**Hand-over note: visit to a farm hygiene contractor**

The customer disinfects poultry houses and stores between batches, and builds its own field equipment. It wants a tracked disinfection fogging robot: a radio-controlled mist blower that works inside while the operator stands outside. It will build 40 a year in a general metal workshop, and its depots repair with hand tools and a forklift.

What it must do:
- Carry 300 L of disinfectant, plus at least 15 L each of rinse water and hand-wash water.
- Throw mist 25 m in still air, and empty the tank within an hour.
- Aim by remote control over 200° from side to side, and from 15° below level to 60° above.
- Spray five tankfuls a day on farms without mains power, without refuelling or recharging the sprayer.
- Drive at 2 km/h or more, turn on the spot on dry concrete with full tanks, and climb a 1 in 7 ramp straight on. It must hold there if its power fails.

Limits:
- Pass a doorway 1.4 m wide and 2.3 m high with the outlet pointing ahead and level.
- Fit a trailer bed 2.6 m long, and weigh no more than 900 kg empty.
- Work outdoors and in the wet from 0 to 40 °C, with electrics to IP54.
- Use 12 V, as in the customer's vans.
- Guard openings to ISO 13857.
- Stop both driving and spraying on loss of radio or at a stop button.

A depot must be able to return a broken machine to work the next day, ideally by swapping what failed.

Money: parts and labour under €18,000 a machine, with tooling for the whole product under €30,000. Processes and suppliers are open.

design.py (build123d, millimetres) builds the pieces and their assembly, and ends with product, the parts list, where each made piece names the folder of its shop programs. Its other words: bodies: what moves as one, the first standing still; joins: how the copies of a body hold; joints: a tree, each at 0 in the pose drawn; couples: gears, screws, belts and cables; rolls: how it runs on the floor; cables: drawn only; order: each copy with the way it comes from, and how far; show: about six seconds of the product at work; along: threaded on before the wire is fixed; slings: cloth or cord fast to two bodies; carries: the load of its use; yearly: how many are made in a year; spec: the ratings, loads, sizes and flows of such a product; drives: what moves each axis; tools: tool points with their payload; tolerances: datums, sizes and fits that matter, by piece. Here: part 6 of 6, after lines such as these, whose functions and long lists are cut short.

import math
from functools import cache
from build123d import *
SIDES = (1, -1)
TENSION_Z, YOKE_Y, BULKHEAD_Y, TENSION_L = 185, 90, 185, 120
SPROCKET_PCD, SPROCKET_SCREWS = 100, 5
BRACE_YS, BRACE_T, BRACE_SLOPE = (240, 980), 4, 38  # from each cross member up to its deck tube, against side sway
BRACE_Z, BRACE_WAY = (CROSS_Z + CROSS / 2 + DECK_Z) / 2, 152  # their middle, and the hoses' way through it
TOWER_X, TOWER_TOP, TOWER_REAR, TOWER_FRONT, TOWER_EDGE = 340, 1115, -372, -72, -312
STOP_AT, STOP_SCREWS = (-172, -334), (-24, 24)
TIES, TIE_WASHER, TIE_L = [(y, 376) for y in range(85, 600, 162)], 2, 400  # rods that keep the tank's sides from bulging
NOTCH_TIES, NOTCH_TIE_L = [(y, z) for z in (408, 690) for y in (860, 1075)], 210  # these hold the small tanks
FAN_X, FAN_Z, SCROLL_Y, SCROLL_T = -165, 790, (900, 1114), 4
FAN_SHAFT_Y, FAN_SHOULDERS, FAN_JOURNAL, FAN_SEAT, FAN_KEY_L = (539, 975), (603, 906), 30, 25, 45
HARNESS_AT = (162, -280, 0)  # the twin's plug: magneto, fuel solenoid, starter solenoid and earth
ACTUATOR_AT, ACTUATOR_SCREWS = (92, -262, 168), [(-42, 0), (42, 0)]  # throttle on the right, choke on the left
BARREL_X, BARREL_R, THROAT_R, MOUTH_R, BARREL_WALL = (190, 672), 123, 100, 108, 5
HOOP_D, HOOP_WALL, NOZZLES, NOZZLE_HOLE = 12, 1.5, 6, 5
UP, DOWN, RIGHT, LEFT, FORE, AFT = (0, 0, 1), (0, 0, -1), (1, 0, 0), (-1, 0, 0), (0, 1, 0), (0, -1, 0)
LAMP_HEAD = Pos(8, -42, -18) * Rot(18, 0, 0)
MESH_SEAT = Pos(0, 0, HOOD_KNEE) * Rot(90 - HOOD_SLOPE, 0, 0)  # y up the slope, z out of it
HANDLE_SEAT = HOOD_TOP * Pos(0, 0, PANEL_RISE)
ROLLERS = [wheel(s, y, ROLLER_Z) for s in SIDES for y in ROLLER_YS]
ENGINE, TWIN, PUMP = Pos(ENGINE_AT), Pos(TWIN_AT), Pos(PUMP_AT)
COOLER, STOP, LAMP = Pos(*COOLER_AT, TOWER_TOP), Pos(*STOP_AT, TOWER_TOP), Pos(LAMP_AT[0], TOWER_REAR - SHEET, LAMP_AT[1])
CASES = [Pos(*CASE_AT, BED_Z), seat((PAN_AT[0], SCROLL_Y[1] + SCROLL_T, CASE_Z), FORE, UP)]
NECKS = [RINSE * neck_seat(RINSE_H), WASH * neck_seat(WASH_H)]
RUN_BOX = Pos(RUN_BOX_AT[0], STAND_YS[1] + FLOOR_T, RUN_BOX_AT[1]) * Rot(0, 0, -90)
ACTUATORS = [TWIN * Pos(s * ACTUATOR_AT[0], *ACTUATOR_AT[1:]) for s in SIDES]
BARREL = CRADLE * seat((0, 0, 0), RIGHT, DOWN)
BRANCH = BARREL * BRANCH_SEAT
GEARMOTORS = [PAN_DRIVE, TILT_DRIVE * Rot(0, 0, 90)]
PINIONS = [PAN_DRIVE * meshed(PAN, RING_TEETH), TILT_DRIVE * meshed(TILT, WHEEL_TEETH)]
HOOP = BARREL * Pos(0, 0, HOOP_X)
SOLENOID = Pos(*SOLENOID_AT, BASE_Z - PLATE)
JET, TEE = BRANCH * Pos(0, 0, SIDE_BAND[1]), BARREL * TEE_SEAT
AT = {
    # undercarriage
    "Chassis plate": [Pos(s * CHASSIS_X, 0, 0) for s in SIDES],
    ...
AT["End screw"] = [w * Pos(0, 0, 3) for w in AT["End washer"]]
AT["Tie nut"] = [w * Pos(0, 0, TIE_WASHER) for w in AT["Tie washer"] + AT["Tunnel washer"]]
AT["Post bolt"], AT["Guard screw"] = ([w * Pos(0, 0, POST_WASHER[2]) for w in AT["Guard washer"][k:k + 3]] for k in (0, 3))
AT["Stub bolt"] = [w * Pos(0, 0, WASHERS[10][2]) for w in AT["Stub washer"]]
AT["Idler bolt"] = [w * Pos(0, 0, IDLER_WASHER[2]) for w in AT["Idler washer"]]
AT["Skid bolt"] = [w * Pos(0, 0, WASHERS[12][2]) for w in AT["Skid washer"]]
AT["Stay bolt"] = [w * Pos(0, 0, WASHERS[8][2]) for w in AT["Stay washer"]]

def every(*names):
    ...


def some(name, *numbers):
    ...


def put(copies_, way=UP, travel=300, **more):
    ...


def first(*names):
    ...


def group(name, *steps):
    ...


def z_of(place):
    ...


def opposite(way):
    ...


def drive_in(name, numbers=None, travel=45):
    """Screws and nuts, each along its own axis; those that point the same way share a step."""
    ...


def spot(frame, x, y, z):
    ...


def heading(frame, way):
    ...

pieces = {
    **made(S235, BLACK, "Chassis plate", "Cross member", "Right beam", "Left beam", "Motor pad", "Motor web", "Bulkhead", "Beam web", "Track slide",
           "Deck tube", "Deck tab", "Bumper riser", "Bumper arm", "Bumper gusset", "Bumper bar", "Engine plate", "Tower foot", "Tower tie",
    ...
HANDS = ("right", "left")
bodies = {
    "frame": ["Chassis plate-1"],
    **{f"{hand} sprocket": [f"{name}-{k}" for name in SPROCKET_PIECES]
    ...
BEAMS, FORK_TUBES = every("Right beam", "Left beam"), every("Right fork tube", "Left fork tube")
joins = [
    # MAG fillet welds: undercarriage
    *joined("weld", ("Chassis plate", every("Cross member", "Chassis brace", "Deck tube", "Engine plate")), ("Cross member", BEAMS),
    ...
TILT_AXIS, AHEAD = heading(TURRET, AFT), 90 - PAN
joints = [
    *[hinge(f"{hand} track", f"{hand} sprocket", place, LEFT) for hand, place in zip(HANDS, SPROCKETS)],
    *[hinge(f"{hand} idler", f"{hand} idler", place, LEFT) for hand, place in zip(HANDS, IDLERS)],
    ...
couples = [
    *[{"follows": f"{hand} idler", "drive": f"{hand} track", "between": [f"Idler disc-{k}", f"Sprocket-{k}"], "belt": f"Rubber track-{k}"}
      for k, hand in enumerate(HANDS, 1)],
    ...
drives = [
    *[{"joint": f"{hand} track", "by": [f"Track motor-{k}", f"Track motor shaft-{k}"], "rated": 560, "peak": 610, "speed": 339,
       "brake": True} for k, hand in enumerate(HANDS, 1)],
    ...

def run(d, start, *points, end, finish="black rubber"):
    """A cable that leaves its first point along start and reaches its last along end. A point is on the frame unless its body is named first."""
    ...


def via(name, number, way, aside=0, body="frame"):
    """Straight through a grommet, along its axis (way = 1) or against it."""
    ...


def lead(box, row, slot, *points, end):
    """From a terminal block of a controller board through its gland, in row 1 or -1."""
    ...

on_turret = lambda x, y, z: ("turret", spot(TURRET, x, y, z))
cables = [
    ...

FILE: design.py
    run(7, (1, 1, 0), (-334.5, -344.5, 531), (-285, -305, 515), (-130, -262, 450), (0, -275, 420), (52, -290, 420), end=RIGHT),
    run(7, UP, (-261, 827.5, 704), (-224, 812, 742), (-120, 765, 742), *via("Large grommet", 2, -1, 5), (-66, 598, 775),
        *via("Large grommet", 3, 1, -5), (-66, 558, 960), (-66, 470, 1030), (-72, 390, 1040), end=AFT, finish="red plastic"),
    run(7, UP, (-453, 827.5, 704), (-412, 805, 744), (-240, 760, 728), (-115, 735, 724), *via("Large grommet", 2, -1, -5), (-54, 592, 755),
        *via("Large grommet", 3, 1, 5), (-50, 545, 950), (-54, 492, 982), (-95, 470, 990), end=LEFT),
    # the sprayer's relay box: its feed from the battery's plus, and its loom to the twin's plug
    run(5, AFT, (-261, 819, 698), (-268, 760, 708), (-300, 684, 750), spot(RUN_BOX, -14, 58, -20), end=LEFT, finish="red plastic"),
    run(6, RIGHT, spot(RUN_BOX, -14, 58, 20), (-310, 700, 822), (-250, 716, 828), (-150, 726, 828), (-75, 744, 808), *via("Small grommet", 2, 1, -3.5),
        (-22, 746, 905), (42, 708, 930), ("frame", (46, 450, 945), AFT), (35, 290, 1020), (8, 222, 1062), spot(TWIN, *HARNESS_AT), end=LEFT),
    # the twin's throttle and choke wires, and the choke's lead
    *[run(3, way, spot(place, 30 * way[0], -20, 0), spot(place, (ACTUATOR_AT[0] - 20) * way[0], -20, 0), end=way, finish="steel")
      for place, way in zip(ACTUATORS, (LEFT, RIGHT))],
    run(6, LEFT, spot(ACTUATORS[0], -30, -35, 0), spot(ACTUATORS[1], 30, -35, 0), end=LEFT),
    # engine loom through the relay box to the key box; from there the receiver, the stop button and the cooler's fan
    run(8, AFT, (316, -263, 440), (280, -382, 435), end=AFT),
    run(8, DOWN, (322, -284, 781), (322, -284, 620), (316, -245, 498), end=DOWN),
    run(6, LEFT, (296, -245, 800), (268, -235, 770), (262, -225, 730), (282, -215, 700), end=RIGHT),
    run(6, DOWN, (*STOP_AT, TOWER_TOP), (-150, -334, 1066), (0, -322, 1062), (230, -330, 1010), (310, -315, 925), (318, -280, 869),
        end=DOWN),
    run(6, LEFT, (296, -262, 845), (255, -190, 860), (240, -60, 920), (235, -50, 1110), (190, -140, 1195), (160, -220, 1210), end=AFT),
    run(6, FORE, (135, -220, 1235), (170, -185, 1230), (270, -210, 1180), (325, -300, 1142), (334, -345, 1185), end=UP),
    # carrier board
    lead(0, 1, 0, (-255, -104, 408), (-200, -95, 440), (0, -120, 420), (225, -150, 440), (280, -195, 530), (311, -205, 600), end=UP),
    lead(0, 1, 3, (-165, -104, 406), (-110, -100, 425), (0, -110, 410), (260, -115, 430), (312, -130, 520), (312, -132, 585), end=UP),

    lead(0, -1, 0, (-260, -308, 410), (-265, -312, 560), (-270, -314, 640), (-270, -290, 670), end=FORE),
    lead(0, -1, 1, (-230, -308, 410), (-238, -312, 560), (-262, -322, 685), (-270, -290, 720), end=FORE),
    lead(0, -1, 2, (-200, -311, 412), (-205, -312, 600), (-212, -322, 850), (-170, -322, 985), (-65, -335, 1024),
         *via("Panel grommet", 1, -1), (-28, -404, 1004), (13, -404, 975), (54, -398, 988), spot(LAMP * LAMP_HEAD, 32, 4, -54), end=UP),
    lead(0, -1, 3, (-155, -308, 386), (-100, -312, 390), (52, -330, 400), end=RIGHT),
    # sprayer board: the loom from the receiver runs under the skid
    lead(1, 1, 0, (-250, 1146, 1165), (-232, 1050, 1110), (-230, 915, 1070), (-190, 876, 1000), (-95, 876, 900), (-68, 868, 720),
         (-98, 810, 610), *via("Large grommet", 1, -1, -5),
         (-95, 745, 440), (-60, 640, 400), (20, 500, 345), ("frame", (55, BRACE_YS[0], BRACE_Z), AFT), (65, 100, 310),
         (120, -25, 380), (255, -125, 480), (298, -165, 550), (311, -170, 600), end=UP),
    lead(1, 1, 3, (-250, 1159, 1262), (-222, 1139, 1170), (-220, 1050, 1110), (-218, 920, 1076), (-182, 886, 1008), (-85, 886, 905),
         (-56, 874, 720), (-88, 810, 610), *via("Large grommet", 1, -1, 5),
         (-82, 747, 440), (-46, 642, 400), (35, 500, 345), ("frame", (65, BRACE_YS[0], BRACE_Z), AFT), (80, 100, 310),
         (135, -25, 380), (295, -95, 470), (311, -105, 600), end=UP),
    lead(1, 1, 1, (-252, 1142, 1222), (-226, 1066, 1262), (-216, 1010, 1370), spot(GEARMOTORS[0], 0, 0, -58), end=UP),
    lead(1, 1, 2, (-256, 1144, 1255), (-232, 1075, 1305), (-238, 1030, 1327), *via("Lead grommet", 1, -1), (-335, 1022, 1355),
         (-366, 1022, 1450), on_turret(25, 19, -30),
         *via("Lead grommet", 2, 1, body="turret"), on_turret(132, 120, 25), on_turret(125, 220, 70), on_turret(70, 290, 140),
         on_turret(15, 285, 163),
         ("turret", spot(GEARMOTORS[1], 0, 0, -58)), end=TILT_AXIS),
    lead(1, -1, 0, (-498, 1140, 1170), (-500, 1010, 1080), (-500, 880, 880), (-500, 790, 800), (-500, 695, 782), spot(RUN_BOX, -14, -58, 0), end=RIGHT),
    lead(1, -1, 1, (-502, 1140, 1200), (-504, 1000, 1125), (-490, 882, 1020), (-392, 884, 910), (-198, 886, 862), (-92, 838, 810),
         (-52, 780, 796), *via("Small grommet", 2, 1, 3.5), (-14, 754, 903), (46, 714, 940), ("frame", (47, 450, 960), AFT),
         (40, 300, 1100), (15, 215, 1205), spot(ACTUATORS[0], 30, -24, 0), end=LEFT),
    lead(1, -1, 2, (-500, 1152, 1280), (-470, 1159, 1358), (-330, 1165, 1372), (-195, 1135, 1388), spot(SOLENOID, 0, 10, -78), end=UP),
    lead(1, -1, 3, (-488, 1146, 1305), (-460, 1139, 1375), (-330, 1155, 1405), (-205, 1175, 1475), spot(SOLENOID, 0, 26, -17), end=AFT),
]


# ---------------------------------------------------------------- order of assembly

def wheel_steps(number, out):
    """The two bearings of a roller or an idler, packed with grease, and their seals."""
    return [put(names, way, 30) for n, way in ((2 * number - 1, out), (2 * number, opposite(out)))
            for names in ([f"Wheel bearing outer-{n}", f"Wheel bearing inner-{n}"], [f"Wheel seal-{n}"])]


def track_steps(k):
    out, inward = (SIDES[k - 1], 0, 0), (-SIDES[k - 1], 0, 0)
    idler = len(ROLLERS) + k
    steps = [
        put([f"Tension nut-{k}"], FORE, 30), put([f"Tension screw-{k}"], FORE, TENSION_L),
        group(f"idler {k}", first(f"Idler hub-{k}"), put([f"Idler disc-{k}"], out, 70), *wheel_steps(idler, out),
              put([f"Wheel spacer-{2 * idler - 1}"], out, 20), put([f"Wheel spacer-{2 * idler}"], inward, 20)),
        group(f"fork {k}", first(f"Fork yoke-{k}"), put(some("Fork arm", 2 * k - 1, 2 * k), AFT, 50), put([f"@idler {k}"], AFT, 200),
              put([f"Idler axle-{k}"], out, 160)),
        put([f"@fork {k}"], AFT, 260), *drive_in("Idler washer", range(4 * k - 3, 4 * k + 1), 10),
        *drive_in("Idler bolt", range(4 * k - 3, 4 * k + 1), 32),
    ]
    for n in range(3 * k - 2, 3 * k + 1):
        steps += [group(f"roller {n}", first(f"Roller-{n}"), *wheel_steps(n, out), put([f"Roller axle-{n}"], out, 160),
                        put([f"Wheel spacer-{2 * n - 1}"], out, 20), put([f"Wheel spacer-{2 * n}"], inward, 20)),
                  put([f"@roller {n}"], DOWN, 130), *drive_in("Roller bolt", (2 * n - 1, 2 * n), 28)]
    return steps + [
        group(f"sprocket {k}", first(f"Sprocket hub-{k}"), put([f"Sprocket-{k}"], inward, 90),
              *drive_in("Sprocket bolt", range(SPROCKET_SCREWS * (k - 1) + 1, SPROCKET_SCREWS * k + 1)),
              put([f"Track motor-{k}", f"Track motor shaft-{k}"], inward, 70),
              put([f"Hub washer-{k}"], out, 80), put([f"Hub screw-{k}"], out, 90),
              put([f"Hub bearing outer-{k}", f"Hub bearing inner-{k}"], out, 30), put([f"Hub seal-{k}"], out, 30)),
        {"put": [f"@sprocket {k}"], "path": [[4 * v for v in inward], [0, 260, 0]]},
        *drive_in("Motor screw", (2 * k - 1, 2 * k), 40), put([f"Support stub-{k}"], out, 50),
        *drive_in("Stub washer", range(4 * k - 3, 4 * k + 1)), *drive_in("Stub bolt", range(4 * k - 3, 4 * k + 1)),
        {"put": [f"Rubber track-{k}"], "in_place": "wound"},  # flexed over sprocket and drawn-in idler, then tensioned
    ]


def control_box_steps(k, screws, *path):
    out = z_of(CASES[k - 1])
    return [{"put": [f"Control box-{k}"], "path": list(path)}, *drive_in(screws), put([f"Controller board-{k}"], out, 80),
            *drive_in("Board screw", range(5 * k - 4, 5 * k + 1)), put([f"Control box lid-{k}"], out, 40),
            *drive_in("Box lid screw", range(4 * k - 3, 4 * k + 1))]


def gearmotor_steps(k):
    return [group(f"gearmotor {k}", first(f"Head motor-{k}", f"Head motor shaft-{k}"), put([f"Pinion-{k}"], z_of(PINIONS[k - 1]), 40),
                  *drive_in("Pinion set screw", [k], 15)),
            put([f"@gearmotor {k}"], opposite(z_of(PINIONS[k - 1])), 60),
            {"put": some("Gearmotor screw", *range(3 * k - 2, 3 * k + 1)),
             "path": [[80 * v for v in opposite(z_of(PINIONS[k - 1]))], [0, 400, 0]]}]


def end_steps(k):
    return drive_in("End washer", [k], 10) + drive_in("End screw", [k], 22)


def from_inside(name, numbers, lift, way, travel):
    """Nuts that come through the open end of a hollow piece."""
    return [{"put": [f"{name}-{k}"], "path": [[lift * v for v in z_of(AT[name][k - 1])], [travel * v for v in way]]} for k in numbers]


NEAR, FAR, FORWARD = TILT_AXIS, opposite(TILT_AXIS), z_of(BARREL)
order = [
    # undercarriage, welded in a jig
    first("Cross member-1", "Cross member-2"), put(["Chassis plate-1"], RIGHT, 80), put("Chassis brace", LEFT, 80),
    put(["Chassis plate-2"], LEFT, 80),
    *[step for k, (beam, out) in enumerate(zip(BEAMS, (RIGHT, LEFT)), 1) for step in (
        group(f"beam {k}", first(beam), put([f"Bulkhead-{k}", *some("Beam web", 2 * k - 1, 2 * k)], DOWN, 170),
              put([f"Motor pad-{k}"], DOWN, 170), put([f"Motor web-{k}"], DOWN, 170),
              put([f"Track slide-{k}"], UP, 50), *from_inside("Stub nut", range(4 * k - 3, 4 * k + 1), 12, FORE, 180)),
        put([f"@beam {k}"], out, 100))],
    put("Deck tube"), put(some("Deck tab", 1, 2), RIGHT, 30), put(some("Deck tab", 3, 4), LEFT, 30), put("Bumper riser", FORE, 30),
    put("Bumper arm", FORE, 30), put("Bumper gusset", DOWN, 80), put("Bumper bar"),
    put("Engine plate"), put("Tower foot"), put("Tower tie"), *drive_in("Brace edge trim"),
    *track_steps(1), *track_steps(2),
    # drive engine and tower
    group("power pack", first(*every("Drive engine", "Drive engine cowl", "Drive engine crankshaft")), put("Jaw coupling", FORE, 60),
          put("Bell housing", FORE, 100),
          *drive_in("Bell housing bolt", travel=30), put(every("Oil pump", "Oil pump shaft"), FORE, 60),
          *drive_in("Oil pump bolt", travel=30)),
    put(["@power pack"], UP, 500), *drive_in("Engine bolt", travel=100),
    *[{"put": [f"Engine nut-{k}"], "path": [[0, 0, 18], aside]}
      for k, aside in enumerate(([-300, 0, 0], [0, 120, 0], [300, 0, 0], [0, 120, 0]), 1)],
    *control_box_steps(1, "Carrier box screw", [0, 0, 260], [-300, 0, 0]), put("Carrier battery", UP, 400),
    put("Carrier battery clamp", UP, 250), *drive_in("Battery rod", (1, 2), 400), *drive_in("Battery nut", range(1, 5), 200),
    group("battery box", first("Battery box-1"), put("Battery box lid", UP, 250)),
    {"put": ["@battery box"], "path": [[0, 0, 200], [-300, 0, 0]]}, *drive_in("Battery box screw", travel=15),
    group("tower", first("Oil trough-1"), put("Right tower plate", RIGHT, 60), put("Left tower plate", LEFT, 60),
          put("Oil baffle", UP, 200), put("Oil tank lid", UP, 50), put(["Suction boss-1", "Oil boss-1"], DOWN, 45),
          put(every("Heat shield", "Silencer screen"), DOWN, 40),
          # the welded tank is cleaned through its opening
          {"put": ["Suction strainer-1"], "path": [[0, 0, 20], [0, 25, 0], [0, 0, 200]]}, put("Oil gasket", UP, 30),
          group("oil cover", first("Oil cover-1"), *drive_in("Oil boss", (2, 3)), put("Drop pipe", DOWN, 30)),
          put(["@oil cover"], UP, 200), *drive_in("Oil cover screw"), put("Drain plug", DOWN, 30),
          put("Suction valve", DOWN, 30), put("Oil breather", UP, 30), put("Return filter", UP, 30),
          put("Valve block", RIGHT, 30), *drive_in("Valve block bolt"), put(every("Radio receiver", "Key switch"), LEFT, 60),
          *drive_in("Receiver screw"),
          put(every("Oil cooler", "Cooler elbow", "Cooler thermostat"), UP, 60), *drive_in("Cooler bolt"),
          put(every("Stop box", "Stop box lid", "Emergency stop button"), UP, 60), *drive_in("Stop box screw"),
          group("panel", first("Tower panel-1"), *drive_in("Panel grommet"), put(every("Work lamp", "Lamp lens"), AFT, 40),
                *drive_in("Lamp screw"), *drive_in("Lamp nut")),
          {"put": ["@panel"], "path": [[0, -8, 0], [0, 0, -60], [0, -200, 0]]}, *drive_in("Panel screw")),
    put(["@tower"], UP, 600), *drive_in("Tower bolt"),
    {"put": ["Relay box-1"], "path": [[-10, 0, 0], [0, 0, 60], [0, 300, 0]]}, *drive_in("Relay box screw"),
    # sprayer, built on its skid and lifted onto the deck
    group(
        "sprayer",
        first(*every("Skid bearer", "Front bearer")), put("Right fork tube", RIGHT, 50), put("Left fork tube", LEFT, 50),
        put("Skid floor", UP, 50),
        group("rear stand", first("Rear stand-1"), *drive_in("Stand nut", (1, 2), 400)), put(["@rear stand"], UP, 50),
        group("front stand", first("Front stand-1"), *drive_in("Stand nut", (5, 6), 400), put("Shaft guard", FORE, 60)),
        put(["@front stand"], UP, 50),
        group("fuel wall", first("Fuel wall-1"), *drive_in("Stand nut", (3, 4), 400)), put(["@fuel wall"], UP, 400),
        put("Stand side", LEFT, 30), put("Stand gusset", RIGHT, 500),
        put(some("Rivet nut", 1, 2, 3, 4) + ["Small rivet nut-1"], RIGHT, 30), put(some("Rivet nut", 5, 6, 7, 8), LEFT, 30),
        put("Floor rivet nut", UP, 400), *from_inside("Small rivet nut", (4, 5), -20, LEFT, 200), put(some("Small rivet nut", 6, 7), FORE, 30),
        *drive_in("Large grommet", (1, 2)), *drive_in("Suction grommet"), *drive_in("Small grommet", [1]),
        put("Sprayer relay box", FORE, 60), *drive_in("Run box screw"),
        group("main tank", first("Main tank-1"), put(some("Tank insert", 1, 2, 3, 4), DOWN, 25), *drive_in("Tank outlet", [1]),
              put("Sump outlet", FORE, 20), put(every("Sight fitting", "Sight clip"), AFT, 25),
              put("Long tie sleeve", LEFT, TIE_L),
              put("Sight tube", UP, 850), put(every("Lid ring", "Cap ring"), UP, 220), put(every("Tank lid", "Tank cap"), UP, 50),
              *[step for k, (name, outlet) in enumerate((("Rinse", "Tank outlet-2"), ("Wash", "Wash tap-1"))) for step in (
                  group(f"{name} tank", first(f"{name} tank-1"), put([outlet], FORE, 20), put(f"{name} neck", z_of(NECKS[k]), 20),
                        put([f"Filler cap-{k + 1}"], z_of(NECKS[k]), 25), put(some("Tank insert", 2 * k + 5, 2 * k + 6), LEFT, 25)),
                  {"put": [f"@{name} tank"], "path": [[6, 0, 0], [0, 0, 650]]})],
              *drive_in("Tie rod", travel=TIE_L + 10), *drive_in("Short tie rod", travel=NOTCH_TIE_L + 10),
              *drive_in("Tie washer"), *drive_in("Tunnel washer"), *drive_in("Tie nut")),
        put(["@main tank"], UP, 400), *drive_in("Tank washer", travel=25), *drive_in("Tank bolt", travel=25),
        put("Strap buffer", UP, 25), put("Tank strap", UP, 1000), put("Strap bolt", UP, 35), put("Strap screw", RIGHT, 25),
        group("scroll front", first("Scroll front-1"), *drive_in("Scroll nut")),
        group("blower", first("Scroll back-1"), put("Scroll wrap", FORE, 50), put("Outlet wall", FORE, 50),
              put(["@scroll front"], FORE, 50), put("Turret base", UP, 50),
              put("Regulator bracket", DOWN, 50), put("Regulator rib", FORE, 70),
              put("Scroll stay", AFT, 30), *drive_in("Stand nut", range(7, 11), 400),
              put("Collar", UP, 50), put("Collar lid", UP, 50), *drive_in("Hose grommet"), *drive_in("Lead grommet", [1]),
              put(["Fan bearing housing-2", "Fan bearing insert-2"], AFT, 50), *drive_in("Fan bearing bolt", (3, 4)),
              *drive_in("Fan bearing nut", (3, 4), 300)),
        {"put": ["@blower"], "path": [[0, 0, 10], [0, 400, 0]]}, *drive_in("Scroll bolt", travel=20),
        put(["Fan bearing housing-1", "Fan bearing insert-1"], AFT, 50), *drive_in("Fan bearing bolt", (1, 2), 35),
        *from_inside("Fan bearing nut", (1, 2), 60, UP, 400),
        put("Fan shaft", FORE, 600), *drive_in("Insert set screw", travel=12), put(["Fan key-1"], UP, 400),
        {"put": ["Fan key-2"], "path": [[0, 0, 15], [0, 400, 0]]},
        group("impeller", first("Impeller hub-1"), put("Impeller disc", AFT, 30), put("Impeller blade", FORE, 170),
              put("Impeller ring", FORE, 30)),  # balanced to G 6.3
        put(["@impeller"], FORE, 220), *end_steps(1),
        group("inlet guard", first("Inlet plate-1"), put("Inlet collar", FORE, 30), put("Inlet guard", FORE, 30), put("Inlet spigot", AFT, 30)),
        put(["@inlet guard"], FORE, 30), *drive_in("Inlet screw"), put("Drive pulley", AFT, 80), put("Fan pulley", AFT, 50), *end_steps(2),
        group("liquid pump", first(*every("Liquid pump", "Liquid pump shaft")), put("Pump pulley", FORE, 40), *end_steps(3)),
        {"put": ["@liquid pump"], "path": [[0, 5, 0], [0, 0, 350]]},
        *drive_in("Pump foot bolt", travel=25),
        {"put": ["Pump belt-1"], "in_place": "wound"},  # laid on with the pump slid in
        put("Belt cover", LEFT, 30), *drive_in("Cover screw"),
        put("Fuel tank", UP, 350), *drive_in("Fuel tank bolt", travel=350),
        group("filler", first("Filler elbow-1"), put(["Filler clamp-1"], FORE, 30), put(["Filler clamp-2"], UP, 30)), put(["@filler"], AFT, 120),
        put("Selector valve", FORE, 80), *drive_in("Selector screw", travel=20), *control_box_steps(2, "Sprayer box screw", [0, 200, 0]),
        group("stand plate", first("Stand plate-1"), put("Engine rail", UP, 40), put("Stand rib", UP, 40), *drive_in("Large grommet", [3]),
              *drive_in("Small grommet", (2, 3)), *drive_in("Jack bolt", travel=130)),
        put(["@stand plate"], UP, 100), *drive_in("Stand bolt"), *drive_in("Rail bolt", travel=50), *drive_in("Stay washer"), *drive_in("Stay bolt"),
        *drive_in("Jack nut", range(1, 5), 90), put("Engine bed", UP, 70), *drive_in("Jack nut", range(5, 9), 60),
        put("Fuel neck", UP, 50), *drive_in("Fuel neck screw", travel=60), put("Fuel cap", UP, 25),
        *from_inside("Battery rod", (3, 4), 20, LEFT, 200), put("Sprayer battery", LEFT, 300),
        {"put": ["Sprayer battery clamp-1"], "path": [[0, 0, 32], [-300, 0, 0]]}, *from_inside("Battery nut", (5, 6), 15, LEFT, 200),
        group("twin", first(*every("Sprayer engine", "Sprayer engine crankshaft")), put("Centrifugal clutch", FORE, 90), *end_steps(4),
              put(every("Throttle actuator", "Choke solenoid"), AFT, 40), *drive_in("Actuator screw")),
        put(["@twin"], UP, 600),
        *drive_in("Mount bolt", travel=28),
        {"put": every("Fan belt"), "in_place": "wound"},  # laid on with the bed let down, then jacked tight
        group("shield", first("Exhaust shield-1"), put("Shield roof", UP, 30), put("Belt screen", AFT, 280)),
        # the shield comes down ahead of the silencer, slides back round it, and is hooked over the tail pipe
        {"put": ["@shield"], "path": [[-26, 0, 0], [0, 0, 10], [0, 130, 0], [0, 0, 750]]},
        group("intake", first("Intake duct-1"), put(["Intake cheek-1"], RIGHT, 40), put(["Intake cheek-2"], LEFT, 40)),
        {"put": ["@intake"], "path": [[0, -16, 0], [0, 0, 550]]},
        *drive_in("Shroud screw", (1, 2), 750), *drive_in("Shroud screw", range(3, 9), 15),
        put(every("Slewing ring inner", "Slewing ring outer"), UP, 60), *drive_in("Slewing screw"), put("Ring gear", UP, 40),
        group("turret", first("Turntable-1"), put(every("Duct spigot", "Near cheek", "Far cheek", "Pan stop pin"), UP, 40),
              put("Cheek rib", UP, 40), put("Spigot bead", UP, 400), put("Tilt boss", FAR, 30), put("Gear guard", FAR, 60),
              put("Far bush", NEAR, 30), *drive_in("Lead grommet", [2]),
              *drive_in("Guard post"), *drive_in("Guard washer", (1, 2, 3), 10), *drive_in("Post bolt", travel=18), *drive_in("Grease screw")),
        put(["@turret"], UP, 60), *drive_in("Turntable screw"), *gearmotor_steps(1),
        group("cradle", first("Barrel band-1"), put("Near arm", NEAR, 30), put("Far arm", FAR, 30), put("Tilt shaft", NEAR, 60),
              put("Band lug", heading(BARREL, RIGHT), 30), put("Near bush", FAR, 15)),
        {"put": ["@cradle"], "path": [[48 * v for v in NEAR], [0, 0, 200]]}, put("Pivot sleeve", NEAR, 25), put("Pivot washer", NEAR, 25),
        put("Pivot screw", NEAR, 25),
        put("Tilt key", FAR, 50), group("tilt wheel", first("Tilt wheel-1"), put("Tilt stop pin", NEAR, 20)), put(["@tilt wheel"], FAR, 70),
        *end_steps(5),
        put("Guard lid", FAR, 30), *drive_in("Guard washer", (4, 5, 6)), *drive_in("Guard screw"), *gearmotor_steps(2),
        group("nozzle ring", first("Nozzle ring-1"), put("Mouth band", opposite(FORWARD), 50),
              put(every("Nozzle")[:NOZZLES] + every("Hose elbow"), FORWARD, 15)),
        group("side outlet", first("Side band-1"), put("Jet bar", z_of(JET), 20), *drive_in("Nozzle", [NOZZLES + 1]),
              *drive_in("Hose tail", travel=70)),
        group("elbow", first("Barrel elbow-1"), put(["Wall washer-1"], opposite(z_of(TEE)), 35), put("Elbow O-ring", opposite(z_of(TEE)), 10)),
        group("barrel", first("Barrel-1"), put(["@elbow"], z_of(TEE), 40), *from_inside("Wall washer", [2], -30, opposite(FORWARD), 300),
              {"put": ["Barrel tee-1"], "path": [[-30 * v for v in z_of(TEE)], [-300 * v for v in FORWARD]]},
              put(["@side outlet"], z_of(BRANCH), 40), put(["@nozzle ring"], FORWARD, 50), *drive_in("Band screw", travel=20),
              *from_inside("Band nut", (1, 2, 3), 30, FORWARD, 80), *from_inside("Band nut", (4, 5), 15, z_of(BRANCH), 80)),
        put(["@barrel"], FORWARD, 130), *drive_in("Clamp bolt"), *drive_in("Clamp nut"), *drive_in("Barrel screw", travel=20),
        *from_inside("Barrel nut", (1, 2), 50, opposite(FORWARD), 150),
        {"put": ["Air duct-1"], "in_place": "threaded"},  # squeezed short, and stretched over both beads
        {"put": every("Duct clamp"), "in_place": "opened"},
        put("Pressure regulator", DOWN, 200), put("Spray valve", DOWN, 40), *drive_in("Regulator screw"), put("Pressure gauge", UP, 100),
        group("hood", first("Hood-1"), put(some("Small rivet nut", 2, 3), DOWN, 20),
              group("mesh", first("Hood mesh-1"), put("Intake seal", opposite(z_of(MESH_SEAT)), 20)),
              {"put": ["@mesh"], "path": [[-120 * v for v in z_of(MESH_SEAT)], [0, 0, -550]]},
              *drive_in("Mesh screw", travel=20), *drive_in("Mesh nut", travel=20), put("Hood handle", z_of(HANDLE_SEAT), 30),
              *drive_in("Handle screw", travel=20)),
        # the hood comes down 25 behind its place, and slides under the ribs' hooks
        {"put": ["@hood"], "path": [[0, -25, 0], [0, 0, 750]]}, *drive_in("Hood bolt", travel=25),
    ),
    put(["@sprayer"], UP, 1200), put(some("Skid shim", 1, 3), AFT, 110), put(some("Skid shim", 2, 4), FORE, 110),
    *drive_in("Skid washer"), *drive_in("Skid bolt"),
]

product = {
    "name": "Tracked disinfection fogging robot",
    "yearly": 40,
    "pieces": pieces,
    "bodies": bodies,
    "joins": joins,
    "joints": joints,
    "couples": couples,
    "drives": drives,
    "slings": [["Air duct-1", "turret", "barrel"]],
    # the sprockets roll on their tracks, and the tracks on the floor
    "rolls": {"along": list(FORE), "wheels": [[f"{hand} track", f"Sprocket-{k}"] for k, hand in enumerate(HANDS, 1)]},
    "tools": [{"on": "Nozzle ring-1", "at": spot(HOOP, 0, 0, 0), "payload_kg": 0.2}],  # the liquid in hose and ring
    "cables": cables,
    "order": order,
    "show": [
        {"move": {"roll": 500, "fan": 720, "oil pump": 720, "tilt": 15}, "seconds": 1.5},
        {"move": {"roll": 1000, "fan": 1440, "oil pump": 1440, "pan": 130, "tilt": 50}, "seconds": 2},
        {"move": {"roll": 1500, "fan": 2160, "oil pump": 2160, "pan": -60, "tilt": 10}, "seconds": 2.5},
    ],
    "carries": [{"on": ["Main tank-1"], "newtons": 3000}],
    "tolerances": {"Fan shaft": {"general": "ISO 2768-mK", "features": [
        {"at": [-FAN_JOURNAL / 2, 0, sum(FAN_SHOULDERS) / 2 - FAN_SHAFT_Y[0]], "size": "h6", "ra": 0.8}]}},
    "spec": {
        "grams": 700000,
        "size": [None, 2200, 2070],
        "volts": 12, "ip": 54, "use": "vehicle, outdoor, wet", "celsius": [0, 40],
        "flows": [{"of": "air", "in": [FAN_X, SCROLL_Y[1] - 50, FAN_Z], "out": spot(BARREL, 0, 0, BARREL_X[1] - 10), "bore": 100}],
    },
}
